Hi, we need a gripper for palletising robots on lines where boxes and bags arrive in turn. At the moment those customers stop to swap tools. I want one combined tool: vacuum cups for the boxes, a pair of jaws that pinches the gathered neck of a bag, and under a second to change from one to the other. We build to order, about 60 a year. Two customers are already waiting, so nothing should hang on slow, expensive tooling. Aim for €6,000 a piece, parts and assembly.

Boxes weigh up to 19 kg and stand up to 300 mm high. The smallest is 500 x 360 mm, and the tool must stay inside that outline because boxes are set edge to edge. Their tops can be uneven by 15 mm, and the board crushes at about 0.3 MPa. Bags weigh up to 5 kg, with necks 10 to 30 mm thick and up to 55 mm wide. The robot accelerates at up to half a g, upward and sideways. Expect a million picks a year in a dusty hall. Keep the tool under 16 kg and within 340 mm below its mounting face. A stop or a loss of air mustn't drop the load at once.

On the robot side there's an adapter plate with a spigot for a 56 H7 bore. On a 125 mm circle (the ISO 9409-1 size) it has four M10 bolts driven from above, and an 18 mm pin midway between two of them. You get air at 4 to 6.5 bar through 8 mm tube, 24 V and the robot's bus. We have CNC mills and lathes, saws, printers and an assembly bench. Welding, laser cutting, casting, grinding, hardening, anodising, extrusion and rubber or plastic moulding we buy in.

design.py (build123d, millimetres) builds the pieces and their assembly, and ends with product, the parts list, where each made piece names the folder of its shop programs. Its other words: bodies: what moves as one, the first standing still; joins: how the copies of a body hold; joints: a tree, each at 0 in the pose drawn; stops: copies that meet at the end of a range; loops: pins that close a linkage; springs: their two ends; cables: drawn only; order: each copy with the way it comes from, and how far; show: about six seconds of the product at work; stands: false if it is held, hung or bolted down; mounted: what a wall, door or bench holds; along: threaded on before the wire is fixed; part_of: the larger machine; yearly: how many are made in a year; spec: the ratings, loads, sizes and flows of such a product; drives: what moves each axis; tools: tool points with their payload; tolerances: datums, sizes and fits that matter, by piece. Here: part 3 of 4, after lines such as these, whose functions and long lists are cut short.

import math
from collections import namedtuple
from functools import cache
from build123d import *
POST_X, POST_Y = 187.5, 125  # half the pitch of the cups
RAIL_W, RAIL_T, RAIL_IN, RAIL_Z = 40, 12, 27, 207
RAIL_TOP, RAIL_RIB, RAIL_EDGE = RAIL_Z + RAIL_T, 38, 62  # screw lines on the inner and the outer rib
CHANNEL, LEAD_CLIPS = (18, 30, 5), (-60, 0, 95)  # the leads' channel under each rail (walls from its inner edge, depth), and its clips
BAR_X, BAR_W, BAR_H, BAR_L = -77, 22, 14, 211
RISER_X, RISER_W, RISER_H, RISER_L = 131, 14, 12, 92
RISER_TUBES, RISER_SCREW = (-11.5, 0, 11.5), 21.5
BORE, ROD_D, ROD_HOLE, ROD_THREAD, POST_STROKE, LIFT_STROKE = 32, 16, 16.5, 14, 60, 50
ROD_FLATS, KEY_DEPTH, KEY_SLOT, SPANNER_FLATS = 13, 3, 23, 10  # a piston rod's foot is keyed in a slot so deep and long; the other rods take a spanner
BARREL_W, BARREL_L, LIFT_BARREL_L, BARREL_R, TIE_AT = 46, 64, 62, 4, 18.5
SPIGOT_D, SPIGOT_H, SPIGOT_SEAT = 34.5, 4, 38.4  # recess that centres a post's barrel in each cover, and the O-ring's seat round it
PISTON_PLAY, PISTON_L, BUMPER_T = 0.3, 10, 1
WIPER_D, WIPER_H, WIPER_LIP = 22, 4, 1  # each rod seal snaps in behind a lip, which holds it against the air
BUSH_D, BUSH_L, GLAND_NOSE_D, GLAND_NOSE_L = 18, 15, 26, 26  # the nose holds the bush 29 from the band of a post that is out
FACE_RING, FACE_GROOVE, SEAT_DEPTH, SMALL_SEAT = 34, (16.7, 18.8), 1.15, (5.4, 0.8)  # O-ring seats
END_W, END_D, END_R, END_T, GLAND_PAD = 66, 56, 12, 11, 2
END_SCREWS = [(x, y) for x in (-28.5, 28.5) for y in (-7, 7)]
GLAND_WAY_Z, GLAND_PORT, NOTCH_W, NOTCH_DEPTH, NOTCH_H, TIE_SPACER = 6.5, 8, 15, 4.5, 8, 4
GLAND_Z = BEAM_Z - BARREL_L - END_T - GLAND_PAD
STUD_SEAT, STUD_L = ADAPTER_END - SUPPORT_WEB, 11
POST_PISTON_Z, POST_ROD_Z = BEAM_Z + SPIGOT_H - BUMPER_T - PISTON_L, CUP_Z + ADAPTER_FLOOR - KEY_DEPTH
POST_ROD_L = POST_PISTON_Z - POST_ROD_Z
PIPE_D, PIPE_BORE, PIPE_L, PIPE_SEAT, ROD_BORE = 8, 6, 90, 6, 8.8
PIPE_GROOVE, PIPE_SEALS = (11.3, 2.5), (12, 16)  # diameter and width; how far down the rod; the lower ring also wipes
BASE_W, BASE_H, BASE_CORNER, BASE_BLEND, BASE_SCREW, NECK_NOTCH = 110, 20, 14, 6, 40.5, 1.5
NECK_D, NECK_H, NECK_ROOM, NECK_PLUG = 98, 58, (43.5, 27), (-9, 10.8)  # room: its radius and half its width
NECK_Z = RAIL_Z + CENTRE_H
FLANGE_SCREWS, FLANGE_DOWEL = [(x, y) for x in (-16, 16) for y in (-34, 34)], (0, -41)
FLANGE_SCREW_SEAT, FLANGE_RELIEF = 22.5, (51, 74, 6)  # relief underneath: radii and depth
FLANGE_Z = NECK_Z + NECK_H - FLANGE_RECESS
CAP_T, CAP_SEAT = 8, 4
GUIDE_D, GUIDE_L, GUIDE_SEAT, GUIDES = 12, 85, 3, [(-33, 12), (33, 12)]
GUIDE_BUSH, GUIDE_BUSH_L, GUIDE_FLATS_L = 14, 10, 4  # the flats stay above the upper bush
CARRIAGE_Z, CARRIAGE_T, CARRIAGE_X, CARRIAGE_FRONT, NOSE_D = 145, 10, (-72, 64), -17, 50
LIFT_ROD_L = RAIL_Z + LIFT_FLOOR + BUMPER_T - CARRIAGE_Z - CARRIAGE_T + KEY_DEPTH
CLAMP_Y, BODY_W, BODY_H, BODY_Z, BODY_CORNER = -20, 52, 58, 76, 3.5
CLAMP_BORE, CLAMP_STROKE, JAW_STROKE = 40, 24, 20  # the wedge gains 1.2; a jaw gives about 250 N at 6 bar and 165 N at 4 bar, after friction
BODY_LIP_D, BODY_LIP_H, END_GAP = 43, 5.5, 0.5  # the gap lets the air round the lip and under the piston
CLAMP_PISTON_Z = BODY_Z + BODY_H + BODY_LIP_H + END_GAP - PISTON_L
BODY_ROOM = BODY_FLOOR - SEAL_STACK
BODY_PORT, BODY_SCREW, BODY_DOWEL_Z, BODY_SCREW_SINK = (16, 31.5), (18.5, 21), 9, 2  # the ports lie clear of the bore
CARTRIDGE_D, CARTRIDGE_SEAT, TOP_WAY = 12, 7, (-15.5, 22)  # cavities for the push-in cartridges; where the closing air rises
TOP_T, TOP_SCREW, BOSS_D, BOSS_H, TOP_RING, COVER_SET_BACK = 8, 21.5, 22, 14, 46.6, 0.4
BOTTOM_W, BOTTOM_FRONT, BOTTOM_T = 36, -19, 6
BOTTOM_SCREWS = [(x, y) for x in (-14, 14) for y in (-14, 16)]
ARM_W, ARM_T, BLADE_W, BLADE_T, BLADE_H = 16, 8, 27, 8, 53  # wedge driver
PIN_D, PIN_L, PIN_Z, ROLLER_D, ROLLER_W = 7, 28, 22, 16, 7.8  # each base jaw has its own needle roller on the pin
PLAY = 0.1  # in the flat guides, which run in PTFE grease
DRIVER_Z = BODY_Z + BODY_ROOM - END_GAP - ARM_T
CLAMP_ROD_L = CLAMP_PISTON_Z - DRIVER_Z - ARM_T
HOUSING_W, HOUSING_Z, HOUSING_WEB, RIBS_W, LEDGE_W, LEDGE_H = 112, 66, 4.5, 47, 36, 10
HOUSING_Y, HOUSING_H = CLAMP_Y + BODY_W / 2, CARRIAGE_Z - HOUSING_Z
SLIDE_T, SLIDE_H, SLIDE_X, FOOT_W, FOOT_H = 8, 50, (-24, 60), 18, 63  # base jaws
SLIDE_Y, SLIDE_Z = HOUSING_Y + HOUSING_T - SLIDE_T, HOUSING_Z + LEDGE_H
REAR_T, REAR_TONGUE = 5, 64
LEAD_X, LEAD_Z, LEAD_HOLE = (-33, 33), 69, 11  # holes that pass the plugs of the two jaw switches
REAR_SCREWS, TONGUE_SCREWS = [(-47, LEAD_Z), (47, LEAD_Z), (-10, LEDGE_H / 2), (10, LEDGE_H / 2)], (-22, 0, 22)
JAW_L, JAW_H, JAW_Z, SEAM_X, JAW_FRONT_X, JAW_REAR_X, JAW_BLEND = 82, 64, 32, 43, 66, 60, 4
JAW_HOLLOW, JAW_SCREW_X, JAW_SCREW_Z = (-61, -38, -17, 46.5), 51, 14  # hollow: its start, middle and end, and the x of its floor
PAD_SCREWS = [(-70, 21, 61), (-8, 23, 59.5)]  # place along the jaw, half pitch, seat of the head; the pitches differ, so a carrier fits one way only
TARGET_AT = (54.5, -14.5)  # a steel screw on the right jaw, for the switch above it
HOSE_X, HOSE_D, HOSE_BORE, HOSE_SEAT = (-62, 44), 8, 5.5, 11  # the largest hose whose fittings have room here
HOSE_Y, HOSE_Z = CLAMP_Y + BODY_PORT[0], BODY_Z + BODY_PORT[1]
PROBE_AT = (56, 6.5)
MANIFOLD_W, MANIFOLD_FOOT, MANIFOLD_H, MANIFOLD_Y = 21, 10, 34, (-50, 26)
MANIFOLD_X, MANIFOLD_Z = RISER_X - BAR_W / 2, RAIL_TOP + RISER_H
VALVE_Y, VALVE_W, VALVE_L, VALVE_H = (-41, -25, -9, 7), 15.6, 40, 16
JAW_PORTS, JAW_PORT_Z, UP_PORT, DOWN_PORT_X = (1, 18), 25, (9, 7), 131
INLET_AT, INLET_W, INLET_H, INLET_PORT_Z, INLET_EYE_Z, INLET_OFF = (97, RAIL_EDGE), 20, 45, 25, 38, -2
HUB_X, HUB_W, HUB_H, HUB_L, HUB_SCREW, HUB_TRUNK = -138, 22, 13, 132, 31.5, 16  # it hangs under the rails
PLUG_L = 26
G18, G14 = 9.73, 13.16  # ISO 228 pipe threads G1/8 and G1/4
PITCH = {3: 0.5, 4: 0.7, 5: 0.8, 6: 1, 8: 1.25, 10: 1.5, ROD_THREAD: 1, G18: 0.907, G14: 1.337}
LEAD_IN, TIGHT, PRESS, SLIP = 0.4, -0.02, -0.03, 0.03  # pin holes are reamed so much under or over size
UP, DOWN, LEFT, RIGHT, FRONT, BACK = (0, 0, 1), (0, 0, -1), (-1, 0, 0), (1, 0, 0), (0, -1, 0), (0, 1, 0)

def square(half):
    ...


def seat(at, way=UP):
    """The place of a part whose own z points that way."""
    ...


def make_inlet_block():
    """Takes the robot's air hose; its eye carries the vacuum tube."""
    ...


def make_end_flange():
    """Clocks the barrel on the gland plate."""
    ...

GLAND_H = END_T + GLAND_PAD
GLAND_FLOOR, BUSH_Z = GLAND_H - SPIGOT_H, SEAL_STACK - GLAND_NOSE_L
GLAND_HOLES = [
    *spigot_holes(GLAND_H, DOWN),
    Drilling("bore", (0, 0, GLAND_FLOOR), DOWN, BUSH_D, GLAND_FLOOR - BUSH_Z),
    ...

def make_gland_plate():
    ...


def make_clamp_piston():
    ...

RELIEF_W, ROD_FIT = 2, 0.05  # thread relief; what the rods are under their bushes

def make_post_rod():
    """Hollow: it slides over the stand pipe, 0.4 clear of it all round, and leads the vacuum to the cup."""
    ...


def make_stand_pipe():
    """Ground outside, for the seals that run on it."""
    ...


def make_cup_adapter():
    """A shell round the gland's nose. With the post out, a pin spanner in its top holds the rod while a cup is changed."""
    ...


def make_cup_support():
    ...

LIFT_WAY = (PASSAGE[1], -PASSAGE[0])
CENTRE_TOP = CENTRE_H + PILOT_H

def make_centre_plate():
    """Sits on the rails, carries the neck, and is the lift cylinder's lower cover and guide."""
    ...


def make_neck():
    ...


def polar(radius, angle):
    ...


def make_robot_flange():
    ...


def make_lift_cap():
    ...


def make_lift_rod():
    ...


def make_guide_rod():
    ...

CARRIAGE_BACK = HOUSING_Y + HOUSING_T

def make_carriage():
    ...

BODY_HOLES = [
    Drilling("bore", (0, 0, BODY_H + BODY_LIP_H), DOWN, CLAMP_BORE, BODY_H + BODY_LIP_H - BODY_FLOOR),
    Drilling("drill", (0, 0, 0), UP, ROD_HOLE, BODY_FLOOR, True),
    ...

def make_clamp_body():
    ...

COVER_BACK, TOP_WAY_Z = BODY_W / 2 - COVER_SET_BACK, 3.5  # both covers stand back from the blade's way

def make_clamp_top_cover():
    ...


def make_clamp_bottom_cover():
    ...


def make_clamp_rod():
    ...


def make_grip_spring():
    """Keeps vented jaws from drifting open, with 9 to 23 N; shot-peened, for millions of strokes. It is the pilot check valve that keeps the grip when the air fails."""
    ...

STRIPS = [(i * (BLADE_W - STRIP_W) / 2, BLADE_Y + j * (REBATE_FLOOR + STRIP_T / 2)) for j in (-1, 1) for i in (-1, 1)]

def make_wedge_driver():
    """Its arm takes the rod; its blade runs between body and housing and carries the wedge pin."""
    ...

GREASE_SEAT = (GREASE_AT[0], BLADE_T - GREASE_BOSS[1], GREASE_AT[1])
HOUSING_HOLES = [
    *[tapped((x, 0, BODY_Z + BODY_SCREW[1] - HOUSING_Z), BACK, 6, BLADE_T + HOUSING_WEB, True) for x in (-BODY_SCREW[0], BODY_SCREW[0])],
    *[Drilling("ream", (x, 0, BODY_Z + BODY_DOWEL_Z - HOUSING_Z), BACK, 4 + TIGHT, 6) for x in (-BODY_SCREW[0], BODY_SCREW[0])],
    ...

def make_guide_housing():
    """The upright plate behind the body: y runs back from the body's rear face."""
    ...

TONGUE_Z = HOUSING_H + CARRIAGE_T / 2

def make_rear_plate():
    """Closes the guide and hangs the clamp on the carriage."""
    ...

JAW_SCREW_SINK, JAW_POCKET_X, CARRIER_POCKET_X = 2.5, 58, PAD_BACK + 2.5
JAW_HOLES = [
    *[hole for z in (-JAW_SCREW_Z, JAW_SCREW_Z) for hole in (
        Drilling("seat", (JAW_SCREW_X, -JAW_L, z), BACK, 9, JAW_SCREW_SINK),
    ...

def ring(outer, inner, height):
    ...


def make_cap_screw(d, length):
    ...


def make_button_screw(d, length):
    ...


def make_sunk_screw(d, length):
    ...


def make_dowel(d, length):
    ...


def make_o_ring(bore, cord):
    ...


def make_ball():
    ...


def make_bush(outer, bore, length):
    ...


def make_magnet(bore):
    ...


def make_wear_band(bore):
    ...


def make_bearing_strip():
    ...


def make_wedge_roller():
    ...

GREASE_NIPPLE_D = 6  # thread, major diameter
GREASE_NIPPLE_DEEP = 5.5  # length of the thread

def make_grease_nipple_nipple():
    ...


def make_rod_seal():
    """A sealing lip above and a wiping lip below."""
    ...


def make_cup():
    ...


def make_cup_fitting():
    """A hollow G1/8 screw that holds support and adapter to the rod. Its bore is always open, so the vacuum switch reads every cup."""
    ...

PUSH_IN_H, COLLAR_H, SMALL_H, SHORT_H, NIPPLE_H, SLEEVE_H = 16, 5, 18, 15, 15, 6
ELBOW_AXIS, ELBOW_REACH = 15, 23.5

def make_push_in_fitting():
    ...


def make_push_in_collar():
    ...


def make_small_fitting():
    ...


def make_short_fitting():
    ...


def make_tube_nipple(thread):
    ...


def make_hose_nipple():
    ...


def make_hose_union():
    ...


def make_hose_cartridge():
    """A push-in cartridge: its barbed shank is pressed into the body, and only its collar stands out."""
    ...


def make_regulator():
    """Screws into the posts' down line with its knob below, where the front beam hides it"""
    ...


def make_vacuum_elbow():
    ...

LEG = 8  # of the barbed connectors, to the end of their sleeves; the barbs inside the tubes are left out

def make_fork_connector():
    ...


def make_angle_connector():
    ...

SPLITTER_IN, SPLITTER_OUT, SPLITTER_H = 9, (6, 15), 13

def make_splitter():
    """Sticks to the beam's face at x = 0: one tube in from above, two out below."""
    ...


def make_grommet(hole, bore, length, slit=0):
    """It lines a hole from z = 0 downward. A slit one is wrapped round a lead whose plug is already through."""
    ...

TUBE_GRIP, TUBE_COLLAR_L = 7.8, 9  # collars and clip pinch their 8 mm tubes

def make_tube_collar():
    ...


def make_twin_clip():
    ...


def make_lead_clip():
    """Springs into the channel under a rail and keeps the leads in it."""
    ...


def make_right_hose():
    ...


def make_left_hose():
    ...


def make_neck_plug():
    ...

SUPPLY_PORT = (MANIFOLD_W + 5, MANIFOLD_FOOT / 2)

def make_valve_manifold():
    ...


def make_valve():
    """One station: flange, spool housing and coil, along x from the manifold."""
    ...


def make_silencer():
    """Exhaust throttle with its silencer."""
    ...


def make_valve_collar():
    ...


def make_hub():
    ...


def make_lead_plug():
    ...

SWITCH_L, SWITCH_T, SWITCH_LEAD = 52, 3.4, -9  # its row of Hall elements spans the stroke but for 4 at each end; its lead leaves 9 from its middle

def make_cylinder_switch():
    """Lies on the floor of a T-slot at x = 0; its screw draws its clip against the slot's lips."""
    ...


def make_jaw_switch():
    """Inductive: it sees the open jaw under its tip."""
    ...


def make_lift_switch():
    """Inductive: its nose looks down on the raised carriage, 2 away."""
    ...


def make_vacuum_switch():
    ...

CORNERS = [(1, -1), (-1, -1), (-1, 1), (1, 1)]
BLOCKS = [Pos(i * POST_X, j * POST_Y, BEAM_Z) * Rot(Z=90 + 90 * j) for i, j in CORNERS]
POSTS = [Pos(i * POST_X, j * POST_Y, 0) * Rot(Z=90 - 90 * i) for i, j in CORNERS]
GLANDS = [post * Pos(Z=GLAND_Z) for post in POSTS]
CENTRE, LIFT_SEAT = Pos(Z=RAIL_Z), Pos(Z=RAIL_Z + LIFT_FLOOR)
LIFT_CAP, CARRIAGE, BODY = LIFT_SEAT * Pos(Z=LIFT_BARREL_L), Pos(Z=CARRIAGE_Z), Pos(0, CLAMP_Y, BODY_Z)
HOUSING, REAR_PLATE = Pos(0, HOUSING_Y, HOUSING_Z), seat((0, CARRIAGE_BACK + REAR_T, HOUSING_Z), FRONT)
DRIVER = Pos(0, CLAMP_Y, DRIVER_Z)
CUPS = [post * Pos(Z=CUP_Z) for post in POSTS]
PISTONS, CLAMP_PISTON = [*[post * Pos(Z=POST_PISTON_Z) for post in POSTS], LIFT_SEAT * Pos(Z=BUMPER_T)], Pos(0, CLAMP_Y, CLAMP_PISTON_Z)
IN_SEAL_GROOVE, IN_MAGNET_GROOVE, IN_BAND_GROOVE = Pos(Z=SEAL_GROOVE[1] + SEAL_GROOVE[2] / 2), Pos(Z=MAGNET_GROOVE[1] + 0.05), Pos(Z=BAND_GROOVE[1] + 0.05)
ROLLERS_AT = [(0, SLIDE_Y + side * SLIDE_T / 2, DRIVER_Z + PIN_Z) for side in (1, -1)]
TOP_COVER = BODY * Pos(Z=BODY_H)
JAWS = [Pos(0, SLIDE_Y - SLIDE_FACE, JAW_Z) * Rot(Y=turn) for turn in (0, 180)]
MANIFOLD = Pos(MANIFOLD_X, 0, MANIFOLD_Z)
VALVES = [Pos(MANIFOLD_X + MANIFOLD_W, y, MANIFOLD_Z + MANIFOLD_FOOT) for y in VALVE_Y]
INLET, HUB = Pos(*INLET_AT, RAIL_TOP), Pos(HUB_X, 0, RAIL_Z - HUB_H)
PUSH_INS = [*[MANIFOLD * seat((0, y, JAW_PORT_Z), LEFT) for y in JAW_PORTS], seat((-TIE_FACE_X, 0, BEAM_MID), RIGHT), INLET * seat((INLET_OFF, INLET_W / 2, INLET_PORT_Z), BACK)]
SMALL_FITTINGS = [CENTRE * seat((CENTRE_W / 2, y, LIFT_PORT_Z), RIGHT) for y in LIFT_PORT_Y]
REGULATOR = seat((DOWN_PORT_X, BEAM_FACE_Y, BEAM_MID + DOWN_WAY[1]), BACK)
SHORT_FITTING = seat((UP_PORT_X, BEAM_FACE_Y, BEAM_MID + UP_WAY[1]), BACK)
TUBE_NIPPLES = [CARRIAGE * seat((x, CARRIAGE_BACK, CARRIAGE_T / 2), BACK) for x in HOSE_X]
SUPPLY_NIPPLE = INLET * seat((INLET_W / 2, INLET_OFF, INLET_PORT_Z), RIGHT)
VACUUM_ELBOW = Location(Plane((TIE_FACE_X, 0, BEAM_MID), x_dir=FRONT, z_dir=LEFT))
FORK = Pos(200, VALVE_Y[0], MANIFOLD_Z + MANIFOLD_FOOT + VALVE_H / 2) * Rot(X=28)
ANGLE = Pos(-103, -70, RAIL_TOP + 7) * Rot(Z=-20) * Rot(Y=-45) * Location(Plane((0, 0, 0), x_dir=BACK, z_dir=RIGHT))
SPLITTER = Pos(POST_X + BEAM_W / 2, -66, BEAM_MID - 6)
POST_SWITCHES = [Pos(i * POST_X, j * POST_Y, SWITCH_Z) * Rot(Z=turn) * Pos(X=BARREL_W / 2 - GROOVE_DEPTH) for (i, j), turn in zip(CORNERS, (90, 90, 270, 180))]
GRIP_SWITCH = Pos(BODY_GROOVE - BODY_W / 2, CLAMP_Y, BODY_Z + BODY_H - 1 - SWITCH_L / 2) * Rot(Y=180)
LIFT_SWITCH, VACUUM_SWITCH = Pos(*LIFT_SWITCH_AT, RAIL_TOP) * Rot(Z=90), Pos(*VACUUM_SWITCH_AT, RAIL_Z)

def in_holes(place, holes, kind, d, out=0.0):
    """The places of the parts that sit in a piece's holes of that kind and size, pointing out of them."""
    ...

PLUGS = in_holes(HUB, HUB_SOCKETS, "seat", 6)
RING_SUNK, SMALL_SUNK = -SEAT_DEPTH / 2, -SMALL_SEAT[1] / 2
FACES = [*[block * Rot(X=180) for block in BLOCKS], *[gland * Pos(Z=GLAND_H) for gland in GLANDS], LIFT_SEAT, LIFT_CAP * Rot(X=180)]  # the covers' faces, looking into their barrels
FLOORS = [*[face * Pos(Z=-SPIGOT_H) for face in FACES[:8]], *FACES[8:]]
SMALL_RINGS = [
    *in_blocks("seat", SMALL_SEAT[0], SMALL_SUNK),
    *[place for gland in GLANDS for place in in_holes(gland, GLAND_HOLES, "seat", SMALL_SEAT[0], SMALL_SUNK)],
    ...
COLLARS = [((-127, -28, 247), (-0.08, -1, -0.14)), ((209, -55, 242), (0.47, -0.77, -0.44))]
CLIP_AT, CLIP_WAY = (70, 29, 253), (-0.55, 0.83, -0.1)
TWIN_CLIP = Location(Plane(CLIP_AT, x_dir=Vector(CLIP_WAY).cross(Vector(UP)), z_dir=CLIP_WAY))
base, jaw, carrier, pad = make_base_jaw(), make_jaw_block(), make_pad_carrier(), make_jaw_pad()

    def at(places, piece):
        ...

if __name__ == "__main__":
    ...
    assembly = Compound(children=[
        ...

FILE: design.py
        *at([place * IN_SEAL_GROOVE for place in PISTONS], make_o_ring(28.5, 2)),  # Piston seal
        *at([place * IN_MAGNET_GROOVE for place in PISTONS], make_magnet(BORE)),  # Piston magnet
        *at([place * IN_BAND_GROOVE for place in PISTONS], make_wear_band(BORE)),  # Wear band
        CLAMP_PISTON * make_clamp_piston(),  # Clamp piston-1
        CLAMP_PISTON * IN_SEAL_GROOVE * make_o_ring(36.5, 2),  # Clamp piston seal-1
        CLAMP_PISTON * IN_MAGNET_GROOVE * make_magnet(CLAMP_BORE),  # Clamp piston magnet-1
        CLAMP_PISTON * IN_BAND_GROOVE * make_wear_band(CLAMP_BORE),  # Clamp wear band-1
        *at([face * Pos(Z=WIPER_LIP) for face in (*[gland * Pos(Z=-GLAND_NOSE_L) for gland in GLANDS], CENTRE, BODY * Pos(Z=BODY_ROOM))], make_rod_seal()),  # Rod seal
        *at(FLOORS, ring(22, 16.6, BUMPER_T)),  # Bumper
        *at([face * Pos(Z=RING_SUNK) for face in FACES], make_o_ring(FACE_RING, 1.5)),  # Cover O-ring
        *at(SMALL_RINGS, make_o_ring(3, 1)),  # Passage O-ring
        # Posts
        *at(GLANDS, make_gland_plate()),  # Gland plate
        *at([gland * Pos(Z=BUSH_Z) for gland in GLANDS], make_bush(BUSH_D, ROD_D, BUSH_L)),  # Rod bush
        *at([place for gland in GLANDS for place in in_holes(gland, [h for h in GLAND_HOLES if h.along != DOWN], "tap", 4)], make_button_screw(4, 5)),  # Gland plug, thread lock
        *at([gland * Pos(Z=END_T) for gland in GLANDS], make_end_flange()),  # End flange
        *at([gland * Pos(x, y, 2 * END_T) for gland in GLANDS for x, y in END_SCREWS], make_cap_screw(4, 20)),  # End flange screw
        *at([gland * seat((x, y, 0), DOWN) for gland in GLANDS for x, y in square(TIE_AT)], ring(8.5, 5.3, TIE_SPACER)),  # Tie spacer
        *at([gland * seat((x, y, -TIE_SPACER), DOWN) for gland in GLANDS for x, y in square(TIE_AT)], make_cap_screw(5, 90)),  # Post tie screw
        *at([block * Pos(Z=SPIGOT_H + PIPE_SEAT - PIPE_L) for block in BLOCKS], make_stand_pipe()),  # Stand pipe
        *at([post * Pos(Z=POST_ROD_Z) for post in POSTS], make_post_rod()),  # Post rod
        *at([place * Pos(Z=PISTON_L - down - PIPE_GROOVE[1] / 2) for place in PISTONS[:4] for down in PIPE_SEALS], make_o_ring(8, 2)),  # Pipe seal
        *at([post * Pos(Z=POST_ROD_Z + SMALL_SUNK) for post in POSTS], make_o_ring(10, 1)),  # Rod foot O-ring
        *at(CUPS, make_cup_adapter()),  # Cup adapter
        *at(CUPS, make_cup()),  # Suction cup
        *at(CUPS, make_cup_support()),  # Cup support
        *at([place * seat((0, 0, STUD_SEAT), DOWN) for place in CUPS], make_cup_fitting()),  # Cup stud
        # Head and lift
        CENTRE * make_centre_plate(),  # Centre plate-1
        *at([CENTRE * Pos(x, y, z) for z in (0, CENTRE_TOP - GUIDE_BUSH_L) for x, y in GUIDES], make_bush(GUIDE_BUSH, GUIDE_D, GUIDE_BUSH_L)),  # Guide bush
        LIFT_CAP * make_lift_cap(),  # Lift cap-1
        *at([LIFT_CAP * Pos(BARREL_W / 2 - 1.4, LIFT_WAY[1], CAP_T / 2), TOP_COVER * Pos(TOP_WAY[0], COVER_BACK - 1.3, TOP_WAY_Z)], make_ball()),  # Sealing ball
        *at([LIFT_CAP * Pos(x, y, CAP_SEAT) for x, y in square(TIE_AT)], make_cap_screw(5, 75)),  # Lift tie screw
        Pos(Z=NECK_Z) * make_neck(),  # Neck-1
        *at([Pos(x, y, NECK_Z + BASE_H) for x, y in square(BASE_SCREW)], make_button_screw(8, 30)),  # Neck screw
        seat((BASE_W / 2, NECK_PLUG[0], NECK_Z + NECK_PLUG[1]), RIGHT) * make_neck_plug(),  # Neck plug-1
        Pos(*FLANGE_DOWEL, NECK_Z + NECK_H - 10) * make_dowel(6, 16),  # Flange dowel-1
        Pos(Z=FLANGE_Z) * make_robot_flange(),  # Robot flange-1
        *at([CENTRE * seat((x, y, FLANGE_SCREW_SEAT), DOWN) for x, y in FLANGE_SCREWS], make_cap_screw(6, 65)),  # Flange screw
        CARRIAGE * Pos(Z=CARRIAGE_T - KEY_DEPTH) * make_lift_rod(),  # Lift rod-1
        *at([CARRIAGE * Pos(x, y, CARRIAGE_T - GUIDE_SEAT) for x, y in GUIDES], make_guide_rod()),  # Guide rod
        CARRIAGE * make_carriage(),  # Carriage-1
        *at([CARRIAGE * seat((x, y, 0.2), DOWN) for x, y in [(0, 0), *GUIDES]], make_sunk_screw(6, 20)),  # Carriage screw, thread lock
        # Clamp
        BODY * make_clamp_body(),  # Clamp body-1
        TOP_COVER * make_clamp_top_cover(),  # Clamp top cover-1
        TOP_COVER * Pos(Z=-RING_SUNK) * make_o_ring(BODY_LIP_D, 1.5),  # Top cover O-ring-1
        *at([BODY * Pos(x, y, BODY_H + TOP_T) for x, y in square(TOP_SCREW)], make_button_screw(4, 16)),  # Top cover screw
        BODY * Pos(Z=-BOTTOM_T) * make_clamp_bottom_cover(),  # Clamp bottom cover-1
        *at([BODY * seat((x, y, -BOTTOM_T), DOWN) for x, y in BOTTOM_SCREWS], make_cap_screw(4, 12)),  # Bottom cover screw
        DRIVER * Pos(Z=ARM_T) * make_clamp_rod(),  # Clamp rod-1
        CLAMP_PISTON * Pos(Z=PISTON_L) * make_grip_spring(),  # Grip spring-1
        DRIVER * make_wedge_driver(),  # Wedge driver-1
        DRIVER * seat((0, 0, 0.2), DOWN) * make_sunk_screw(6, 20),  # Driver screw, thread lock-1
        *at([DRIVER * Pos(x, y) for x, y in STRIPS], make_bearing_strip()),  # Bearing strip
        seat((0, CARRIAGE_BACK - PLAY, DRIVER_Z + PIN_Z), FRONT) * make_dowel(PIN_D, PIN_L),  # Wedge pin-1
        *at([seat(point, BACK) * Pos(Z=-ROLLER_W / 2) for point in ROLLERS_AT], make_wedge_roller()),  # Wedge roller
        HOUSING * make_guide_housing(),  # Guide housing-1
        HOUSING * seat(GREASE_SEAT, FRONT) * make_grease_nipple_nipple(),  # Grease nipple-1
        *at(in_holes(HOUSING, HOUSING_HOLES, "ream", 4 + TIGHT, -6), make_dowel(4, 10)),  # Housing dowel
        *at(in_holes(BODY, BODY_HOLES, "seat", 10.5, -BODY_SCREW_SINK), make_cap_screw(6, 60)),  # Body screw
        REAR_PLATE * make_rear_plate(),  # Rear plate-1
        *at([REAR_PLATE * seat((x, y, 0), DOWN) for x, y in [*REAR_SCREWS, *[(x, TONGUE_Z) for x in TONGUE_SCREWS]]], make_cap_screw(5, 16)),  # Rear plate screw
        *at([Pos(0, SLIDE_Y, SLIDE_Z) * Rot(Z=turn) for turn in (0, 180)], base),  # Base jaw
        *at(JAWS, jaw),  # Jaw block
        *at(JAWS, carrier),  # Pad carrier
        *at(JAWS, pad),  # Jaw pad
        *at([place for side in JAWS for place in in_holes(side, JAW_HOLES, "ream", 5 + TIGHT, -8.5)], make_dowel(5, 16)),  # Jaw dowel
        *at([side * seat((JAW_SCREW_X, JAW_SCREW_SINK - JAW_L, z), FRONT) for side in JAWS for z in (-JAW_SCREW_Z, JAW_SCREW_Z)], make_cap_screw(5, 90)),  # Jaw screw
        *at([side * seat((x, y, z), RIGHT) for side in JAWS for y, half, x in PAD_SCREWS for z in (-half, half)], make_cap_screw(5, 25)),  # Pad screw
        JAWS[0] * Pos(*TARGET_AT, JAW_H / 2 - 0.2) * make_sunk_screw(4, 8),  # Target screw-1
        # Air
        MANIFOLD * make_valve_manifold(),  # Valve manifold-1
        VALVES[0] * make_valve(),  # Ejector-1
        *at(VALVES[1:], make_valve()),  # Solenoid valve
        *at([place * Pos(VALVE_L / 2, 0, VALVE_H) for place in VALVES], make_silencer()),  # Silencer
        *at([place * seat((VALVE_L, 0, VALVE_H / 2), RIGHT) for place in VALVES], make_valve_collar()),  # Valve collar
        *at([seat((RISER_X, y, RAIL_TOP), DOWN) for y in (-RISER_SCREW, RISER_SCREW)], make_cap_screw(4, 20)),  # Manifold screw
        *at([seat((RISER_X, y, RAIL_TOP), DOWN) for y in RISER_TUBES], make_grommet(8.5, 6.2, RISER_H - 1.5)),  # Tube bush
        INLET * make_inlet_block(),  # Inlet block-1
        INLET * seat((INLET_W / 2, INLET_OFF, INLET_EYE_Z), RIGHT) * make_grommet(10, 8.2, INLET_W),  # Eye bush-1
        *at([INLET * seat((x, 0, -RAIL_T), DOWN) for x in (-5, 5)], make_cap_screw(4, 20)),  # Inlet screw
        *at(PUSH_INS, make_push_in_fitting()),  # Push-in fitting
        *at([place * Pos(Z=PUSH_IN_H) for place in PUSH_INS], make_push_in_collar()),  # Push-in collar
        *at(SMALL_FITTINGS, make_small_fitting()),  # Small fitting
        REGULATOR * make_regulator(),  # Post regulator-1
        SHORT_FITTING * make_short_fitting(),  # Short fitting-1
        VACUUM_ELBOW * make_vacuum_elbow(),  # Vacuum elbow-1
        SUPPLY_NIPPLE * make_tube_nipple(6),  # Supply nipple-1
        *at(TUBE_NIPPLES, make_tube_nipple(5)),  # Tube nipple
        *at([seat((i * BODY_W / 2, HOSE_Y, HOSE_Z), (i, 0, 0)) for i in (1, -1)], make_hose_cartridge()),  # Hose cartridge
        seat((HOSE_X[0], HOSE_Y, CARRIAGE_Z), DOWN) * make_hose_nipple(),  # Hose nipple-1
        seat((HOSE_X[1], HOSE_Y, CARRIAGE_Z), DOWN) * make_hose_union(),  # Hose union-1
        Pos(BODY_W / 2, HOSE_Y, HOSE_Z) * make_right_hose(),  # Right hose-1
        Pos(-BODY_W / 2, HOSE_Y, HOSE_Z) * Rot(Z=180) * make_left_hose(),  # Left hose-1
        FORK * make_fork_connector(),  # Fork connector-1
        ANGLE * make_angle_connector(),  # Angle connector-1
        SPLITTER * make_splitter(),  # Splitter-1
        *at([seat(point, way) * Pos(Z=-TUBE_COLLAR_L / 2) for point, way in COLLARS], make_tube_collar()),  # Tube collar
        TWIN_CLIP * make_twin_clip(),  # Twin clip-1

        # Sensors
        *at([seat((x, y, HOUSING_Z + LEAD_Z), way) for y, way in ((HOUSING_Y + BLADE_T, FRONT), (CARRIAGE_BACK + REAR_T, BACK)) for x in LEAD_X], make_grommet(LEAD_HOLE, 3.1, REAR_T - 1.5, 0.2)),  # Grommet
        HUB * make_hub(),  # Sensor hub-1
        *at([HUB * seat((0, y, 5), DOWN) for y in (-HUB_SCREW, HUB_SCREW)], make_cap_screw(4, 16)),  # Hub screw
        *at(PLUGS, make_lead_plug()),  # Lead plug
        *at([Pos(x, side * (RAIL_IN + sum(CHANNEL[:2]) / 2), RAIL_Z) for side in (-1, 1) for x in LEAD_CLIPS], make_lead_clip()),  # Lead clip
        *at([*POST_SWITCHES, GRIP_SWITCH], make_cylinder_switch()),  # Cylinder switch
        Pos(*PROBE_AT, CARRIAGE_Z) * make_jaw_switch(),  # Open switch-1
        LIFT_SWITCH * make_lift_switch(),  # Lift switch-1
        *at([LIFT_SWITCH * seat((x, 0, 6 - RAIL_T), DOWN) for x in (-6, 6)], make_cap_screw(3, 12)),  # Lift switch screw
        VACUUM_SWITCH * make_vacuum_switch(),  # Vacuum switch-1
        *at([VACUUM_SWITCH * seat((x, 0, 6 - RAIL_T), DOWN) for x in (-7, 7)], make_cap_screw(4, 16)),  # Vacuum switch screw
    ])


# ---------------------------------------------------------------- Product
BLUE, SILVER, STEEL, BLACK = "#1d4272 anodised aluminium", "aluminium", "stainless steel", "black plastic"
ALLOY, EXTRUDED, STAINLESS = "aluminium 6061-T6", "aluminium 6063-T6", "stainless steel 303"


def copies(name, first, last=None, step=1):
    return [f"{name}-{k}" for k in range(first, (last or first) + 1, step)]


def each(number, *names):
    return [f"{name}-{number}" for name in names]


def thread(male, d, start, end):
    return {"male": male, "d": d, "pitch": PITCH[d], "from": start, "to": end}


def stud(d, length):
    return [thread(True, d, (0, 0, 0), (0, 0, -length))]


def piston_thread(length):
    return thread(True, ROD_THREAD, (0, 0, length + RELIEF_W), (0, 0, length + PISTON_L))


def unit(name, material, finish, grams, **more):
    return {"bought": name, "material": material, "finish": finish, "grams": grams, **more}


MADE = {
    **dict.fromkeys(["Front beam", "Rear beam", "End beam", "Barrel", "Lift barrel"], (EXTRUDED, SILVER)),
    **dict.fromkeys(["Right corner block", "Left corner block", "Short gusset", "Long gusset", "Gland plate", "Cup adapter", "Neck", "Carriage"], (ALLOY, BLUE)),
    **dict.fromkeys(["Front rail", "Rear rail", "Tie plate", "Cross bar", "Valve riser", "End flange", "Piston", "Clamp piston", "Cup support", "Centre plate", "Lift cap", "Clamp body", "Clamp top cover", "Clamp bottom cover", "Guide housing", "Rear plate", "Jaw block"], (ALLOY, SILVER)),
    **dict.fromkeys(["Inlet block", "Pad carrier"], (ALLOY, "#18181a anodised aluminium")),
    **dict.fromkeys(["Robot flange", "Post rod", "Lift rod", "Clamp rod", "Stand pipe"], (STAINLESS, STEEL)),
    "Nameplate": ("stainless steel 304", STEEL),
    "Guide rod": ("hardened shaft steel", "chrome"),
    "Wedge driver": ("alloy steel 42CrMo4", "steel"),
    "Base jaw": ("case-hardening steel 16MnCr5", "steel"),
    "Grip spring": ("spring steel", "steel"),
    "Jaw pad": ("rubber NBR", "black rubber"),
}
PLANNED_THREADS = {
    **dict.fromkeys(["Piston", "Clamp piston"], [thread(False, ROD_THREAD, (0, 0, 0), (0, 0, PISTON_L))]),
    "Post rod": [piston_thread(POST_ROD_L)],
    "Lift rod": [piston_thread(LIFT_ROD_L)],
    "Clamp rod": [piston_thread(CLAMP_ROD_L)],
}
# Every screw gets medium thread lock; it also seals the gland plugs.
FASTENERS = {
    "Corner screw": "ISO4762 M8x65", "Neck screw": "ISO7380 M8x30", "Gusset side screw": "ISO4762 M8x10", "Gusset washer": "ISO7089 M8",
    "Flange screw": "ISO4762 M6x65", "Body screw": "ISO4762 M6x60", "Tie plate screw": "ISO4762 M6x16", "Rail screw": "ISO4762 M6x16", "Stop screw": "ISO4762 M6x16",
    "Post tie screw": "ISO4762 M5x90", "Jaw screw": "ISO4762 M5x90", "Lift tie screw": "ISO4762 M5x75", "Gusset screw": "ISO4762 M5x25", "Pad screw": "ISO4762 M5x25", "Rear plate screw": "ISO4762 M5x16",
    "End flange screw": "ISO4762 M4x20", "Manifold screw": "ISO4762 M4x20", "Inlet screw": "ISO4762 M4x20", "Hub screw": "ISO4762 M4x16", "Vacuum switch screw": "ISO4762 M4x16",
    "Bottom cover screw": "ISO4762 M4x12", "Lift switch screw": "ISO4762 M3x12",
    "Top cover screw": "ISO7380 M4x16", "Gland plug, thread lock": "ISO7380 M4x5", "Nameplate screw": "ISO7380 M3x5",
    "Target screw": "ISO10642 M4x8", "Rail end screw": "ISO10642 M5x20", "Carriage screw, thread lock": "ISO10642 M6x20", "Driver screw, thread lock": "ISO10642 M6x20",
    "Beam dowel": "ISO2338 5x14", "Jaw dowel": "ISO2338 5x16", "Flange dowel": "ISO2338 6x16", "Housing dowel": "ISO2338 4x10", "Sealing ball": "BALL 2.5",
}
O_RINGS = {
    "Air way O-ring": "5x1.5", "Vacuum way O-ring": "8x1.5", "Vacuum port O-ring": "11x1.5", "Cover O-ring": "34x1.5", "Top cover O-ring": "43x1.5", "Passage O-ring": "3x1", "Rod foot O-ring": "10x1",
    "Pipe seal": "8x2", "Piston seal": "28.5x2", "Clamp piston seal": "36.5x2",
}
TERMINAL = "valve terminal 24 V 6 W, IO-Link, with a separate valve supply: normally open vacuum ejector (1.5 mm nozzle) with non-return valve and blow-off, three spring-centred 5/3 solenoid valves with pilot check valves"
BRASS, PLATED = "brass C360", "nickel"
MANIFOLD_THREADS = [
    *[thread(False, G18, (0, y, JAW_PORT_Z), (7.5, y, JAW_PORT_Z)) for y in JAW_PORTS],
    *[thread(False, 4, (BAR_W / 2, y, 0), (BAR_W / 2, y, 10)) for y in (-RISER_SCREW, RISER_SCREW)],
]
UNITS = {
    "Wedge pin": unit("hardened dowel pin DIN 6325 7 x 28, 60 HRC", "bearing steel 100Cr6", "steel", 8),
    "Wedge roller": unit("needle bearing support roller RSTO 5, 7 x 16 x 7.8", "bearing steel 100Cr6", "steel", 8.5),
    "Bearing strip": unit("composite bearing strip 5 x 1, PTFE lined, cut 53 long", "phosphor bronze", "bronze", 2),
    "Grease nipple": unit("grease nipple M6, DIN 71412 A, straight", "zinc steel", "zinc steel", 3.1, threads=stud(GREASE_NIPPLE_D, GREASE_NIPPLE_DEEP)),
    "Stop washer": unit("square washer for M6, 16 x 16 x 4", "stainless steel 304", STEEL, 7),
    "Tie spacer": unit("spacer sleeve for M5, 8.5 x 4", "stainless steel 304", STEEL, 1),
    "Grommet": unit("split push-in rubber grommet for a 3 mm lead, 11 mm hole", "rubber EPDM", "black rubber", 0.6),
    "Tube bush": unit("rubber bush for 6 mm tube, 8.5 mm hole", "rubber EPDM", "black rubber", 0.4),
    "Eye bush": unit("rubber bush for 8 mm tube, 10 mm hole", "rubber EPDM", "black rubber", 0.6),
    "Rod bush": unit("wrapped composite bush 16 x 18 x 15, PTFE lined", "phosphor bronze", "bronze", 6),
    "Guide bush": unit("wrapped composite bush 12 x 14 x 10, PTFE lined", "phosphor bronze", "bronze", 3),
    "Rod seal": unit("pneumatic rod seal and wiper 16 x 22 x 4", "rubber NBR", "black rubber", 1),
    "Bumper": unit("polyurethane cushion washer 16.6 x 22 x 1", "TPU", "black rubber", 0.2),
    "Piston magnet": unit("rubber-bonded NdFeB ring magnet for a 32 mm piston, 0.55 T, axial, split", "rubber NBR", "black rubber", 1.6),
    "Clamp piston magnet": unit("rubber-bonded NdFeB ring magnet for a 40 mm piston, 0.55 T, axial, split", "rubber NBR", "black rubber", 2.1),
    "Wear band": unit("bronze-filled PTFE wear band for a 32 mm bore, split", "PTFE", "brown plastic", 1.9, flexible=True),
    "Clamp wear band": unit("bronze-filled PTFE wear band for a 40 mm bore, split", "PTFE", "brown plastic", 2.4, flexible=True),
    "Suction cup": unit("bellows vacuum cup 75 mm, 1.5 folds, NBR", "rubber NBR", "black rubber", 38),
    "Cup stud": unit("hollow vacuum cup screw G1/8 with filter mesh", BRASS, PLATED, 9, threads=stud(G18, STUD_L)),
    "Test coupling": unit("self-sealing test coupling M6", BRASS, PLATED, 18, threads=stud(6, 5)),
    "Neck plug": unit("blanking plug G1/4 with collar and socket head", "stainless steel 304", STEEL, 20, threads=stud(G14, 12)),
    "Valve manifold": unit(TERMINAL, ALLOY, SILVER, 130, threads=MANIFOLD_THREADS),
    "Ejector": unit(TERMINAL, "PA6-GF30", BLACK, 25),
    "Solenoid valve": unit(TERMINAL, "PA6-GF30", BLACK, 30),
    "Silencer": unit(TERMINAL, BRASS, PLATED, 5),
    "Valve collar": unit(TERMINAL, BRASS, PLATED, 2),
    "Push-in fitting": unit("push-in fitting G1/8 for 8 mm tube", BRASS, PLATED, 12, threads=stud(G18, 6)),
    "Push-in collar": unit("push-in fitting G1/8 for 8 mm tube", "acetal (POM)", BLACK, 1),
    "Small fitting": unit("compact push-in fitting M5 for 6 mm tube", BRASS, PLATED, 5, threads=stud(5, 4)),
    "Post regulator": unit("screw-in miniature pressure regulator M5 for 6 mm tube, relieving, with free return flow, locked at 1 bar", "PBT-GF30", BLACK, 22, threads=stud(5, 4)),
    "Short fitting": unit("push-on fitting M5 with hexagon nut, for 8 mm tube", BRASS, PLATED, 7, threads=stud(5, 4)),
    "Vacuum elbow": unit("push-in elbow G1/8 for 8 mm tube", BRASS, PLATED, 18, threads=stud(G18, 6)),
    "Supply nipple": unit("push-on fitting M6 with knurled nut, for 8 mm tube", BRASS, PLATED, 8, threads=stud(6, 5)),
    "Tube nipple": unit("push-on fitting M5 with knurled nut, for 8 mm tube", BRASS, PLATED, 8, threads=stud(5, 4)),
    "Hose cartridge": unit("press-in push-in cartridge for 8 mm hose, 12 mm cavity", "PBT-GF30", BLACK, 2),
    "Hose nipple": unit("push-on fitting M5 with clamping sleeve, for 8 mm hose", BRASS, "#18181a paint", 9, threads=stud(5, 4)),
    "Hose union": unit("push-on fitting M5 with hexagon nut, for 8 mm hose", BRASS, PLATED, 11, threads=stud(5, 4)),
    "Right hose": unit("heat-formed polyurethane elbow hose 8 x 5.5, 51 long", "TPU", "#1560d8 plastic", 1.6, tube=HOSE_D),
    "Left hose": unit("heat-formed polyurethane elbow hose 8 x 5.5, 65 long", "TPU", "#1560d8 plastic", 2.1, tube=HOSE_D),
    "Fork connector": unit("Y connector for 8 mm tube", "acetal (POM)", BLACK, 2),
    "Angle connector": unit("elbow connector for 8 mm tube", "acetal (POM)", BLACK, 2),
    "Splitter": unit("parallel Y connector for 8 mm tube, with adhesive foot", "PBT-GF30", BLACK, 3),
    "Tube collar": unit("marker collar for 8 mm tube", "acetal (POM)", BLACK, 0.4),
    "Twin clip": unit("twin clip for 8 mm tubes", "acetal (POM)", BLACK, 1),
    "Sensor hub": unit("IO-Link master 24 V 1 A, bus and sensor supply on one M12, isolated valve supply on a second M12, ten short-circuit-proof M8 ports", "PBT-GF30", BLACK, 70),
    "Lead plug": unit("moulded snap-in M8 plug, keyed, three poles", "PVC", BLACK, 4),
    "Lead clip": unit("spring-in cable clip for a 12 mm channel", "PA6", BLACK, 0.2),
    "Cylinder switch": unit("magnetic cylinder position sensor 24 V 15 mA, IO-Link, 60 mm range, 52 long, with groove clip and clamping screw for a T-slot", "PA6", BLACK, 6),
    "Open switch": unit("inductive position sensor M6, 24 V 10 mA, long body, 2 mm range on any metal", "stainless steel 304", STEEL, 28, threads=[thread(True, 6, (0, 0, 0), (0, 0, 7))]),
    "Lift switch": unit("inductive position sensor 24 V 10 mA, block, 8 mm range on any metal", "PBT-GF30", BLACK, 14),
    "Vacuum switch": unit("vacuum switch 24 V 20 mA, 0 to -1 bar", "PBT-GF30", BLACK, 12),
}
PIECES = {
    **{name: {"folder": name.lower().replace(" ", "_"), "material": material, "finish": finish} for name, (material, finish) in MADE.items()},
    **{name: {"bought": size, "finish": STEEL} for name, size in FASTENERS.items()},
    **{name: {"bought": f"ORING {size}", "material": "rubber NBR"} for name, size in O_RINGS.items()},
    **UNITS,
}
for name, threads in PLANNED_THREADS.items():
    PIECES[name]["threads"] = threads

POST_NAMES = ["front right post", "front left post", "rear left post", "rear right post"]
JAW_NAMES, ROLLER_NAMES = ["right jaw", "left jaw"], ["right roller", "left roller"]
PISTON_SET, CLAMP_PISTON_SET = ["Piston", "Piston seal", "Piston magnet", "Wear band"], ["Clamp piston", "Clamp piston seal", "Clamp piston magnet", "Clamp wear band"]
BODIES = {
    "frame": [],
    **{post: [*each(k, *PISTON_SET, "Post rod", "Rod foot O-ring", "Cup adapter", "Suction cup", "Cup support", "Cup stud"), *copies("Pipe seal", 2 * k - 1, 2 * k)] for k, post in enumerate(POST_NAMES, 1)},
    "carriage": [
        *each(5, *PISTON_SET, "Cylinder switch"), "Rod seal-6", "Sealing ball-2", "Passage O-ring-19", *copies("Guide rod", 1, 2), *copies("Carriage screw, thread lock", 1, 3),
        *each(1, "Lift rod", "Carriage", "Clamp body", "Clamp top cover", "Top cover O-ring", "Clamp bottom cover", "Guide housing", "Grease nipple", "Rear plate", "Open switch", "Grip spring"),
        *copies("Top cover screw", 1, 4), *copies("Bottom cover screw", 1, 4), *copies("Housing dowel", 1, 2), *copies("Body screw", 1, 2), *copies("Rear plate screw", 1, 7),
        *each(1, "Hose nipple", "Hose union", "Right hose", "Left hose"), *copies("Tube nipple", 1, 2), *copies("Hose cartridge", 1, 2), *copies("Grommet", 1, 4),
    ],
    "wedge": [*each(1, *CLAMP_PISTON_SET, "Clamp rod", "Wedge driver", "Driver screw, thread lock", "Wedge pin"), *copies("Bearing strip", 1, 4)],
    **{roller: [f"Wedge roller-{k}"] for k, roller in enumerate(ROLLER_NAMES, 1)},
    **{jaw: [*each(k, "Base jaw", "Jaw block", "Pad carrier", "Jaw pad", "Jaw dowel"), *copies("Jaw screw", 2 * k - 1, 2 * k), *copies("Pad screw", 4 * k - 3, 4 * k)] for k, jaw in enumerate(JAW_NAMES, 1)},
}
BODIES["right jaw"].append("Target screw-1")
BEAM_NAMES = ["Front beam-1", "Rear beam-1", "End beam-1", "End beam-2"]
BLOCK_NAMES = ["Right corner block-1", "Left corner block-1", "Right corner block-2", "Left corner block-2"]
GLAND_NAMES = copies("Gland plate", 1, 4)
JOINS = [
    *[[pipe, block, "press"] for pipe, block in zip(copies("Stand pipe", 1, 4), BLOCK_NAMES)],
    # Anaerobic adhesive locks these threads, and seals them against the air.
    *[[disc, rod, "glue"] for disc, rod in zip([*copies("Piston", 1, 5), "Clamp piston-1"], [*copies("Post rod", 1, 4), "Lift rod-1", "Clamp rod-1"])],
    *[[strip, "Wedge driver-1", "glue"] for strip in copies("Bearing strip", 1, 4)],
    *[[bumper, cover, "glue"] for bumper, cover in zip(copies("Bumper", 1, 10), [*BLOCK_NAMES, *GLAND_NAMES, "Centre plate-1", "Lift cap-1"])],
    *[[seal, cover, "snap"] for seal, cover in zip(copies("Rod seal", 1, 6), [*GLAND_NAMES, "Centre plate-1", "Clamp body-1"])],
    # Wrapped bushes are sold oversize for an H7 bore, and are drawn as fitted
    *[[bush, gland, "press"] for bush, gland in zip(copies("Rod bush", 1, 4), GLAND_NAMES)],
    *[[bush, "Centre plate-1", "press"] for bush in copies("Guide bush", 1, 4)],
    *[[f"Beam dowel-{2 * k + end}", bar, "press"] for k, bar in enumerate(BEAM_NAMES) for end in (1, 2)],
    *[[dowel, "Guide housing-1", "press"] for dowel in copies("Housing dowel", 1, 2)],
    *[join for k in (1, 2) for join in ([*each(k, "Jaw dowel", "Jaw block"), "press"], [*each(k, "Jaw pad", "Pad carrier"), "glue"])],
    ["Flange dowel-1", "Neck-1", "press"], ["Sealing ball-1", "Lift cap-1", "press"], ["Sealing ball-2", "Clamp top cover-1", "press"], ["Wedge pin-1", "Wedge driver-1", "press"],
    *[[*each(k, "Cylinder switch", "Barrel"), "clamp"] for k in range(1, 5)], ["Cylinder switch-5", "Clamp body-1", "clamp"],
    *[[plug, "Sensor hub-1", "press"] for plug in copies("Lead plug", 1, 10)],  # they latch in their sockets
    # Each hose is gripped over 11 mm: by a cartridge's collet below, and between a barbed tail and its sleeve or nut above
    ["Right hose-1", "Hose cartridge-1", "press"], ["Right hose-1", "Hose union-1", "press"], ["Left hose-1", "Hose cartridge-2", "press"], ["Left hose-1", "Hose nipple-1", "press"],
    *[[cartridge, "Clamp body-1", "press"] for cartridge in copies("Hose cartridge", 1, 2)],
    *[[*each(k, "Push-in collar", "Push-in fitting"), "press"] for k in range(1, 5)],
    *[[grommet, wall, "press"] for grommet, wall in zip(copies("Grommet", 1, 4), ["Guide housing-1"] * 2 + ["Rear plate-1"] * 2)],
    *[[bush, "Valve riser-1", "press"] for bush in copies("Tube bush", 1, 3)],
    *[[clip, bar, "clamp"] for clip, bar in zip(copies("Lead clip", 1, 6), ["Front rail-1"] * 3 + ["Rear rail-1"] * 3)],
    ["Eye bush-1", "Inlet block-1", "press"], ["Splitter-1", "End beam-1", "glue"],
]

JOINTS = [
    # One valve drives all four posts, downward at only 1 bar; each stops where it meets the box, anywhere in the last 22 mm that the raised jaws leave.
    *[{"name": post, "type": "slide", "on": "frame", "moves": post, "at": (i * POST_X, j * POST_Y, GLAND_Z + GLAND_H), "axis": DOWN, "range": [0, POST_STROKE]} for post, (i, j) in zip(POST_NAMES, CORNERS)],
    {"name": "lift", "type": "slide", "on": "frame", "moves": "carriage", "at": (0, 0, RAIL_Z), "axis": UP, "range": [0, LIFT_STROKE]},
    {"name": "clamp", "type": "slide", "on": "carriage", "moves": "wedge", "at": (0, CLAMP_Y, CLAMP_PISTON_Z), "axis": DOWN, "range": [0, CLAMP_STROKE]},
    *[{"name": roller, "type": "hinge", "on": "wedge", "moves": roller, "at": point, "axis": BACK} for roller, point in zip(ROLLER_NAMES, ROLLERS_AT)],
    *[{"name": jaw, "type": "slide", "on": "carriage", "moves": jaw, "at": (0, SLIDE_Y, SLIDE_Z + SLIDE_H / 2), "axis": way, "range": [0, JAW_STROKE]} for jaw, way in zip(JAW_NAMES, (LEFT, RIGHT))],
]
STOPS = [
    *[{"joint": post, "at": at, "between": [f"Piston-{k}", f"Bumper-{bumper}"]} for k, post in enumerate(POST_NAMES, 1) for at, bumper in ((0, k), (POST_STROKE, k + 4))],
    {"joint": "lift", "at": 0, "between": ["Piston-5", "Bumper-9"]},
    {"joint": "lift", "at": LIFT_STROKE, "between": ["Piston-5", "Bumper-10"]},
    {"joint": "clamp", "at": 0, "between": ["Clamp piston-1", "Clamp top cover-1"]},
    {"joint": "clamp", "at": CLAMP_STROKE, "between": ["Wedge driver-1", "Clamp bottom cover-1"]},
]
BAR, MPA, POST_MPA = 6.5, 0.6, 0.1  # the highest pressure, the working pressure, and the regulator's
PUSH, PULL, TOUCH = [round(mpa * math.pi * (bore**2 - rod**2) / 4) for mpa, bore, rod in ((MPA, CLAMP_BORE, 0), (MPA, BORE, ROD_D), (POST_MPA, BORE, PIPE_D))]
DRIVES = [  # before friction; the posts are rated by their regulated, downward stroke, the lift by its upward one
    *[{"joint": post, "by": each(k, "Barrel", "Piston"), "rated": TOUCH, "peak": PULL, "speed": 200} for k, post in enumerate(POST_NAMES, 1)],
    {"joint": "lift", "by": ["Lift barrel-1", "Piston-5"], "rated": PULL, "peak": PULL, "speed": 200},
    {"joint": "clamp", "by": ["Clamp body-1", "Clamp piston-1"], "rated": PUSH, "peak": PUSH, "speed": 100},
]


def put(names, way=UP, travel=40, **more):
    return {"put": [names] if isinstance(names, str) else names, "from": way, "travel": travel, **more}


def group(name, first, *steps):
    return {"group": name, "steps": [{"put": [first] if isinstance(first, str) else first}, *steps]}


def block_steps(k):
    """A corner block gets its seals and stand pipe, and goes onto its long beam."""
    i, j = CORNERS[k - 1]
    return [
        group(
            f"block {k}", BLOCK_NAMES[k - 1],
            put([f"Vacuum way O-ring-{k}", *copies("Air way O-ring", 4 * k - 3, 4 * k - 2)], (0, -j, 0)),
            put(copies("Air way O-ring", 4 * k - 1, 4 * k), (-i, 0, 0)),
            put([*each(k, "Stand pipe", "Bumper", "Cover O-ring"), *copies("Passage O-ring", 2 * k - 1, 2 * k)], DOWN),
            put(f"Test coupling-{k}"),
        ),
        put(f"@block {k}", (i, 0, 0)),
        put(f"Corner screw-{2 * k}", (i, 0, 0), 80),
    ]


def dowel_steps(k, way):
    """Presses the two dowels into a beam's ends."""
    return [put(f"Beam dowel-{2 * k - 1}", way), put(f"Beam dowel-{2 * k}", tuple(-v for v in way))]


def plunger(k, rod, disc, seal, magnet, band):
    return group(f"plunger {k}", disc, put(seal, DOWN), put(magnet, in_place="opened"), put(band, in_place="opened"), put(rod, DOWN))


def post_steps(k):
    return [
        group(
            f"post {k}", f"Gland plate-{k}",
            put(f"Rod bush-{k}"), put(f"Rod seal-{k}", DOWN),
            put([*each(k + 4, "Bumper", "Cover O-ring"), *copies("Passage O-ring", 2 * k + 7, 2 * k + 8)]),
            *[put(copies("Gland plug, thread lock", 4 * k + first, 4 * k + first + 1), (0, side * CORNERS[k - 1][0], 0)) for first, side in ((-3, -1), (-1, 1))],
            put(f"End flange-{k}"), put(copies("End flange screw", 4 * k - 3, 4 * k)),
            plunger(k, f"Post rod-{k}", *each(k, *PISTON_SET)), put(f"@plunger {k}", UP, 120), put(f"Pipe seal-{2 * k}"), put(f"Pipe seal-{2 * k - 1}"),
            put(f"Barrel-{k}", UP, 80), put(f"Cylinder switch-{k}", UP, 70),
        ),
        put(f"@post {k}", DOWN, 90),
        *[put(copies(name, 4 * k - 3, 4 * k), DOWN, 100) for name in ("Tie spacer", "Post tie screw")],
    ]


def jaw_steps(k, *more):
    outward = (3 - 2 * k, 0, 0)
    return [
        group(f"jaw {k}", f"Pad carrier-{k}", put(f"Jaw pad-{k}", (-outward[0], 0, 0)), put(f"Jaw block-{k}", outward), put(copies("Pad screw", 4 * k - 3, 4 * k), outward), put(f"Jaw dowel-{k}", BACK), *more),
        put(f"@jaw {k}", FRONT),
        put(copies("Jaw screw", 2 * k - 1, 2 * k), FRONT, 100),
    ]


def push_in(k, way):
    return {"put": each(k, "Push-in fitting", "Push-in collar"), "path": [[18 * v for v in way], (0, 0, 100)]}


ORDER = [
    # Frame
    {"put": ["Tie plate-1"]},
    put(["Front rail-1", "Rear rail-1"], LEFT), put(copies("Rail end screw", 1, 4), RIGHT),
    put("Tie plate-2", LEFT), put(copies("Rail end screw", 5, 8), LEFT),
    group("right end", "End beam-1", *dowel_steps(3, BACK), put("Vacuum port O-ring-1", LEFT)), put("@right end", RIGHT), put(copies("Tie plate screw", 1, 4), LEFT),
    group("left end", "End beam-2", *dowel_steps(4, FRONT), put("Vacuum port O-ring-2", RIGHT)), put("@left end", LEFT), put(copies("Tie plate screw", 5, 8), RIGHT),
    push_in(3, RIGHT), {"put": ["Vacuum elbow-1"], "path": [(-18, 0, 0), (0, 0, 100)]},
    group("front side", "Front beam-1", *dowel_steps(1, RIGHT), put("Post regulator-1", BACK), put("Short fitting-1", BACK), *block_steps(1), *block_steps(2)),
    put("@front side", FRONT), put(copies("Corner screw", 1, 3, 2), FRONT, 80),
    group("rear side", "Rear beam-1", *dowel_steps(2, LEFT), *block_steps(3), *block_steps(4)),
    put("@rear side", BACK), put(copies("Corner screw", 5, 7, 2), BACK, 80),
    put(copies("Short gusset", 1, 4) + copies("Long gusset", 1, 2), DOWN, 80),
    put(copies("Gusset screw", 1, 6), DOWN, 80),
    *[put(copies(name, k), way) for k, way in enumerate((FRONT, BACK, RIGHT, LEFT, FRONT, BACK), 1) for name in ("Gusset washer", "Gusset side screw")],
    # Posts
    *[step for k in range(1, 5) for step in post_steps(k)],
    *[step for k in range(1, 5) for step in (group(f"adapter {k}", f"Cup adapter-{k}", put(f"Rod foot O-ring-{k}"), put(f"Suction cup-{k}", DOWN), put(f"Cup support-{k}", DOWN)), put(f"@adapter {k}", DOWN, 50))],
    put(copies("Cup stud", 1, 4), DOWN),
    # Head, with the lift inside it
    group(
        "head", "Centre plate-1",
        put([*copies("Guide bush", 1, 2), "Rod seal-5"], DOWN), put([*copies("Guide bush", 3, 4), "Bumper-9", "Cover O-ring-9", "Passage O-ring-17"]),
        put(copies("Small fitting", 1, 2), RIGHT),
        plunger(5, "Lift rod-1", *each(5, *PISTON_SET)), put("@plunger 5", UP, 100), put("Lift barrel-1", UP, 80),
        group("cap", "Lift cap-1", put("Sealing ball-1", RIGHT), put(["Bumper-10", "Cover O-ring-10", "Passage O-ring-18"], DOWN)),
        put("@cap"), put(copies("Lift tie screw", 1, 4), UP, 90),
        put("Neck-1", UP, 80), put(copies("Neck screw", 1, 4)), put("Neck plug-1", RIGHT), put("Flange dowel-1"),
        put("Robot flange-1"), put(copies("Flange screw", 1, 4), DOWN, 90),
    ),
    put("@head", UP, 100), put(["Cross bar-1", "Valve riser-1"]), put(copies("Rail screw", 1, 8) + copies("Tube bush", 1, 3), DOWN),
    put("Stop washer-1"), put("Stop screw-1"),
    # Valves and sensors
    put(["Valve manifold-1", "Ejector-1", *copies("Solenoid valve", 1, 3), *copies("Silencer", 1, 4), *copies("Valve collar", 1, 4)]),
    put(copies("Manifold screw", 1, 2), DOWN), push_in(1, LEFT), push_in(2, LEFT),
    group("inlet", "Inlet block-1", push_in(4, BACK), put(["Supply nipple-1", "Eye bush-1"], RIGHT)), put("@inlet"), put(copies("Inlet screw", 1, 2), DOWN),
    group("hub", "Sensor hub-1", put(copies("Lead plug", 1, 8), RIGHT), put(copies("Lead plug", 9, 10), LEFT)),
    put("@hub", DOWN, 140), put(copies("Hub screw", 1, 2), DOWN, 140),
    put(["Lift switch-1", "Vacuum switch-1"], DOWN), put(copies("Lift switch screw", 1, 2) + copies("Vacuum switch screw", 1, 2), DOWN),
    put(copies("Lead clip", 1, 6), DOWN),
    # Carriage and clamp
    group(
        "carriage", "Carriage-1",
        put(copies("Guide rod", 1, 2)), put(copies("Carriage screw, thread lock", 2, 3), DOWN),
        put(copies("Tube nipple", 1, 2), BACK), put(["Hose union-1", "Hose nipple-1"], DOWN), put("Open switch-1", DOWN),
    ),
    put("@carriage", DOWN, 100), put("Carriage screw, thread lock-1", DOWN),
    group(
        "clamp", "Clamp body-1",
        put("Hose cartridge-1", RIGHT), put("Hose cartridge-2", LEFT), put("Cylinder switch-5", UP, 60),
        put("Rod seal-6", DOWN), plunger(6, "Clamp rod-1", *each(1, *CLAMP_PISTON_SET)), put("@plunger 6", UP, 60),
        group("driver", "Wedge driver-1", put("Wedge pin-1", BACK), put(copies("Bearing strip", 1, 2), FRONT), put(copies("Bearing strip", 3, 4), BACK)),
        put("@driver", DOWN, 80), put("Driver screw, thread lock-1", DOWN, 60),
        put(["Grip spring-1", "Top cover O-ring-1"]),
        group("top cover", "Clamp top cover-1", put("Sealing ball-2", BACK), put("Passage O-ring-19", DOWN)), put("@top cover"), put(copies("Top cover screw", 1, 4)),
        put("Clamp bottom cover-1", DOWN), put(copies("Bottom cover screw", 1, 4), DOWN),
        group("housing", "Guide housing-1", put([*copies("Housing dowel", 1, 2), *copies("Grommet", 1, 2), "Grease nipple-1"], FRONT)), put("@housing", BACK), put(copies("Body screw", 1, 2), FRONT, 80),
        *[put(name, BACK) for k in (2, 1) for name in each(k, "Wedge roller", "Base jaw")],
        put("Rear plate-1", BACK), put(copies("Rear plate screw", 1, 4) + copies("Grommet", 3, 4), BACK),
        put("Right hose-1", RIGHT), put("Left hose-1", LEFT),
    ),
    put("@clamp", DOWN, 100), put(copies("Rear plate screw", 5, 7), BACK),
    *jaw_steps(1, put("Target screw-1")), *jaw_steps(2),
    # Tubes and nameplate
    put("Splitter-1", RIGHT), put(["Fork connector-1", "Angle connector-1", *copies("Tube collar", 1, 2)], UP, 100),
    {"put": ["Twin clip-1"], "path": [(0, 60, 0), (0, 0, 100)]},
    put("Nameplate-1", FRONT), put(copies("Nameplate screw", 1, 4), FRONT),
]


def leaves(place, out=0.0, body="frame"):
    """A cable's start, in a port that points along the z of its place."""
    plane = Plane(place)
    return [body, tuple(plane.origin + plane.z_dir * out), tuple(plane.z_dir)]


def enters(place, out=0.0, body="frame"):
    return [*leaves(place, out, body)[:2], tuple(-Plane(place).z_dir)]


def via(point, way, body="frame"):
    return [body, point, tuple(Vector(way).normalized())]


def leg(place, angle):
    return place * seat((0, 0, 0), (*polar(1, angle), 0))


def tube(d, *through):
    return {"d": d, "finish": "#1560d8 plastic", "through": list(through)}


def lead(socket, *through):
    return {"d": 3, "finish": "black rubber", "through": [*through, enters(PLUGS[socket], PLUG_L)]}


def in_channel(y, start):
    """Along the channel under a rail, toward the hub."""
    return [via((x, y, RAIL_Z + 3), LEFT) for x in (start, -72)]


INLET_EYE = [via((INLET_AT[0] + x, INLET_AT[1] + INLET_OFF, RAIL_TOP + INLET_EYE_Z), LEFT) for x in (INLET_W / 2, -INLET_W / 2)]
CLIP_EYES = [via(tuple((TWIN_CLIP * Pos(X=x)).position), CLIP_WAY) for x in (-4.5, 4.5)]
RISER_WAYS = [[via((RISER_X, y, z), DOWN) for z in (MANIFOLD_Z + 10, RAIL_TOP)] for y in RISER_TUBES]
SWITCH_LEADS = [leaves(place * seat((SWITCH_T, 0, SWITCH_LEAD), RIGHT)) for place in POST_SWITCHES]
LEAD_WAYS = [[via((x, y, HOUSING_Z + LEAD_Z), BACK, "carriage") for y in (HOUSING_Y + BLADE_T, CARRIAGE_BACK + REAR_T)] for x in LEAD_X]

# Sensor supply, 24 V DC, 1 A: the robot's controller, with its bus, through the hub's rear M12 connector.
# Valve supply, 24 V DC, 0.25 A: through the contacts of the robot's stop relay, the hub's front M12 connector and a lead of its own to the terminal.
#   A stop cuts it: the 5/3 valves spring to their centres, and their pilot check valves halt posts, lift and jaws and keep the grip.
#   The ejector runs without current, and the sensors stay live. If the air fails, the check valves still hold, and the ejector's non-return valve
#   keeps the vacuum for as long as the box's leakage allows, while the vacuum switch has the robot set the box down.
# Hub sockets on the right, from the front: vacuum switch (20 mA), front right post (15 mA), lift up (10 mA), jaw position (15 mA), jaws open (10 mA),
#   valve supply, valve terminal (IO-Link, 50 mA), rear right post; on the left: front left and rear left post (15 mA each).
#   The controller draws the posts in only while the vacuum switch reads no box.
# Supply, air at 4 to 6.5 bar: the robot's hose, through the inlet block to the terminal. Its stations, from the front: ejector, posts, lift, jaws.
CABLES = [
    # Air supply
    tube(8, leaves(SUPPLY_NIPPLE, NIPPLE_H), via((146.5, 34, 237), (-0.1, -0.95, -0.25)), enters(MANIFOLD * seat((SUPPLY_PORT[0], MANIFOLD_Y[1], SUPPLY_PORT[1]), BACK))),
    # Vacuum: from the ejector to both end beams and the vacuum switch
    tube(8, leaves(VALVES[0] * seat((VALVE_L, 0, VALVE_H / 2), RIGHT)), enters(leg(FORK, 180), LEG)),
    tube(
        8, leaves(leg(FORK, 60), LEG), via((204, 2, 260), (-0.45, 0.9, 0)), via((162, 46, 259), (-0.88, 0.48, 0)), *INLET_EYE,
        via((35, 68, 250), (-1, 0.15, -0.1)), via((-30, 70, 247), (-1, -0.1, 0)), via((-98, 38, 246), (-0.7, -0.7, 0)), via(*COLLARS[0]), enters(leg(ANGLE, 90), LEG),
    ),
    tube(8, leaves(leg(ANGLE, 0), LEG), via((-110, -18, 224), (-0.55, 0.85, -0.1)), enters(PUSH_INS[2], PUSH_IN_H + COLLAR_H)),
    tube(8, leaves(leg(FORK, 300), LEG), via(*COLLARS[1]), enters(SPLITTER * Pos(SPLITTER_IN, 0, SPLITTER_H / 2))),
    tube(8, leaves(SPLITTER * seat((SPLITTER_OUT[0], 0, -SPLITTER_H / 2), DOWN)), via((194, -47, 177), (-0.68, 0.65, -0.35)), via((166, -20, 169), (-0.7, 0.7, 0)), enters(VACUUM_ELBOW * seat((0, 0, ELBOW_AXIS), FRONT), ELBOW_REACH)),
